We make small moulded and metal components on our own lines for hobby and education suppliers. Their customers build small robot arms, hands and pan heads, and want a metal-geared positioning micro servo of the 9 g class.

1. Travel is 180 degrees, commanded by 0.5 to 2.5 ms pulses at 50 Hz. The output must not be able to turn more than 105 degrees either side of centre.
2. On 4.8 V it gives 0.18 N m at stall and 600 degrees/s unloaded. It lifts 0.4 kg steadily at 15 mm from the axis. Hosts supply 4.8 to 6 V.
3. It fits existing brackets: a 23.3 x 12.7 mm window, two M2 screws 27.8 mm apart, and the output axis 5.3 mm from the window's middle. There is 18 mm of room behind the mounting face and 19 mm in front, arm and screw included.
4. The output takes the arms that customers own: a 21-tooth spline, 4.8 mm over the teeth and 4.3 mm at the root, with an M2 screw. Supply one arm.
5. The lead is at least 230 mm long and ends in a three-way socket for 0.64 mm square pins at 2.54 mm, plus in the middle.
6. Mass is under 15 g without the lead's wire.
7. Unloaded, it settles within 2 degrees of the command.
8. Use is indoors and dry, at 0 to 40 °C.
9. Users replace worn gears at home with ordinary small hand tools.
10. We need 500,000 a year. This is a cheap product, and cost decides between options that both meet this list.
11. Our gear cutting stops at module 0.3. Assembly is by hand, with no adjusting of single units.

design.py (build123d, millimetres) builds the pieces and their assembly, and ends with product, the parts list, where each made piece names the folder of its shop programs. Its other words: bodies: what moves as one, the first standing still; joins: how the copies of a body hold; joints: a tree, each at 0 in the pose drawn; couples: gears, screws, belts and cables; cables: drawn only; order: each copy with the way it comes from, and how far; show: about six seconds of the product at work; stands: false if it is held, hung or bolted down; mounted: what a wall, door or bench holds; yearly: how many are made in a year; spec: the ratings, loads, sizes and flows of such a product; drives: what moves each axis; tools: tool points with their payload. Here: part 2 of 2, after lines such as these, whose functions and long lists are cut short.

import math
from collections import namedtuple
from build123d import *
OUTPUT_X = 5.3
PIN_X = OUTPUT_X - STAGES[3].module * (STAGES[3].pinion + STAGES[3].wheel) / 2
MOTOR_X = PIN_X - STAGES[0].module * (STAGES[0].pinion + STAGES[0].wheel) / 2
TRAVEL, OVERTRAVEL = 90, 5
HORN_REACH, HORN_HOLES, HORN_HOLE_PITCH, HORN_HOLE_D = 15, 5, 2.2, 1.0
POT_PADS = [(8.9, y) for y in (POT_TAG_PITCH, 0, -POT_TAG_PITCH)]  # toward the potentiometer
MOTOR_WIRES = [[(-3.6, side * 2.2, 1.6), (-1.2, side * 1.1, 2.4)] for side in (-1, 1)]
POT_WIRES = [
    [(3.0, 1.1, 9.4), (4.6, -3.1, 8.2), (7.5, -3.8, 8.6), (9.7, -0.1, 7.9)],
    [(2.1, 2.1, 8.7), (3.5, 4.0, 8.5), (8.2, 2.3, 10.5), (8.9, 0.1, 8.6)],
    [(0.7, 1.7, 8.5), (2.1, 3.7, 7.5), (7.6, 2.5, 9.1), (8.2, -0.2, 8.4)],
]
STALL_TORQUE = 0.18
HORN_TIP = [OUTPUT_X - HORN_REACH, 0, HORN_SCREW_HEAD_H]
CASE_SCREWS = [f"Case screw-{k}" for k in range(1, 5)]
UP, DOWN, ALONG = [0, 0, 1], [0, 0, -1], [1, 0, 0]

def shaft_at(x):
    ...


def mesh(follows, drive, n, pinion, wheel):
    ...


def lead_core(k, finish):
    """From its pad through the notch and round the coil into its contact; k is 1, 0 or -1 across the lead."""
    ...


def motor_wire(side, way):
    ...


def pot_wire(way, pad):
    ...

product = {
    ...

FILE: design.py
    "joins": [
        ["Horn-1", "Output gear-1", "press"],  # a push fit on the spline, under its screw
        ["Motor can-1", "Middle case-1", "press"],  # a push fit; its flats take the torque and the bottom cover traps it
        ["Potentiometer housing-1", "Middle case-1", "press"],  # a push fit; its flat keys it, and no thrust reaches it
        ["Label-1", "Middle case-1", "glue"],  # self-adhesive, across the seam
        ["Label-1", "Bottom cover-1", "glue"],
        ["Motor plug-1", "Control board-1", "glue"],  # stands for the header's solder; the plug itself pulls off its header
    ],
    "joints": [
        # The controller's range; the lug meets its ribs OVERTRAVEL beyond each end
        {"name": "output", "moves": "output", **shaft_at(OUTPUT_X), "range": [-TRAVEL, TRAVEL]},
        {"name": "third gear", "moves": "third gear", **shaft_at(PIN_X)},
        {"name": "second gear", "moves": "second gear", **shaft_at(OUTPUT_X)},
        {"name": "first gear", "moves": "first gear", **shaft_at(PIN_X)},
        {"name": "rotor", "moves": "rotor", **shaft_at(MOTOR_X)},
    ],
    "couples": [
        mesh("third gear", "output", 3, "Third gear-1", "Output gear-1"),
        mesh("second gear", "third gear", 2, "Second gear-1", "Third gear-1"),
        mesh("first gear", "second gear", 1, "First gear-1", "Second gear-1"),
        mesh("rotor", "first gear", 0, "Motor pinion-1", "First gear-1"),
    ],
    # Behind bridge and lead the motor gives 1.1 mN m at stall and 26100 rpm free; 260.8 to 1 at 65%; a third of stall for steady use
    "drives": [{"joint": "output", "by": ["Motor can-1", "Motor shaft-1"], "rated": 0.06, "peak": STALL_TORQUE, "speed": 600, "brake": False}],
    "tools": [{"on": "Horn-1", "at": HORN_TIP, "payload_kg": 0.4}],
    # Rails: 4.8 to 6 V, 1 A at stall and 2 A for milliseconds in a reversal, from the host through the socket (3 A) and the red and brown cores to J1;
    #   4.1 to 5.3 V, 6 mA, behind the diode D1 (150 mA) for the controller U1 and the potentiometer.
    # Command: 0.5 to 2.5 ms at 50 Hz, through the orange core and R1 to U1, which holds the target within TRAVEL.
    # Motor: 0.83 A at stall on 4.8 V and 1.03 A on 6 V, from the H-bridge Q1 to Q4 (4 A steady, switched with dead time)
    #   through the plug J2 (2 A) and the two pale wires. After 2 s of stall U1 cuts the current to 35%, which still holds the rated torque.
    # Potentiometer: supply, wiper and ground through the three red wires to U1.
    # There is no brake, fuse or stop button: taking the pulses or the supply away stops the drive.
    # The lead is one flat ribbon, drawn as its three cores and without the ridge's dent
    "cables": [
        lead_core(1, "#4f2a30 plastic"),
        lead_core(0, "#d81e2c plastic"),
        lead_core(-1, "#f08c28 plastic"),
        *[motor_wire(side, way) for side, way in zip((-1, 1), MOTOR_WIRES)],
        *[pot_wire(way, pad) for way, pad in zip(POT_WIRES, POT_PADS)],
    ],
    "order": [
        {"put": ["Middle case-1"]},
        {"put": ["Potentiometer housing-1", "Potentiometer shaft-1", "Potentiometer tag-1", "Potentiometer tag-2", "Potentiometer tag-3"], "from": UP, "travel": 22},
        {"put": ["Motor can-1", "Motor end cap-1", "Motor tag-1", "Motor tag-2", "Motor shaft-1", "Motor pinion-1"], "from": UP, "travel": 16},
        {"put": ["Gear pin-1"], "from": DOWN, "travel": 12},
        {"put": ["First gear-1"], "from": DOWN, "travel": 12},
        {"put": ["Second gear-1"], "from": DOWN, "travel": 10},
        {"put": ["Third gear-1"], "from": DOWN, "travel": 8},
        # The flat sets the zero; the gear slides on until it lies on the second gear
        {"put": ["Output gear-1"], "from": DOWN, "travel": 6},
        {"put": ["Top cover-1"], "from": DOWN, "travel": 16},
        # The wires of lead and potentiometer are soldered before the board goes in; the motor's are plugged on after it
        {"put": ["Control board-1"], "from": UP, "travel": 8},
        {"put": ["Motor plug-1"], "from": UP, "travel": 8},
        {"put": ["Bottom cover-1"], "from": UP, "travel": 8},
        {"put": CASE_SCREWS, "from": UP, "travel": 22},
        {"put": ["Label-1"], "from": [0, -1, 0], "travel": 5},
        {"put": ["Horn-1"], "from": DOWN, "travel": 5},
        {"put": ["Horn screw-1"], "from": DOWN, "travel": 6},
        # The lead is bought with its socket on, and comes with the board
        {"put": ["Socket housing-1", "Socket contact-1", "Socket contact-2", "Socket contact-3"], "from": UP, "travel": 20},
    ],
    "show": [
        {"move": {"output": TRAVEL}, "seconds": 1.2},
        {"move": {"output": -TRAVEL}, "seconds": 2},
        {"move": {"output": 45}, "seconds": 1.4},
        {"move": {"output": -45}, "seconds": 0.9},
        {"move": {"output": 0}, "seconds": 0.6},
    ],
    "stands": False,
    "mounted": ["Top cover-1"],  # by its tabs, with two screws into the host
    "spec": {
        "grams": 13.4,
        "volts": 4.8,
        "loads": [
            {"joint": "output", "newton_metres": STALL_TORQUE},
            {"on": "Horn-1", "newtons": 1000 * STALL_TORQUE / HORN_REACH, "way": [0, 1, 0], "at": HORN_TIP},
        ],
    },
}
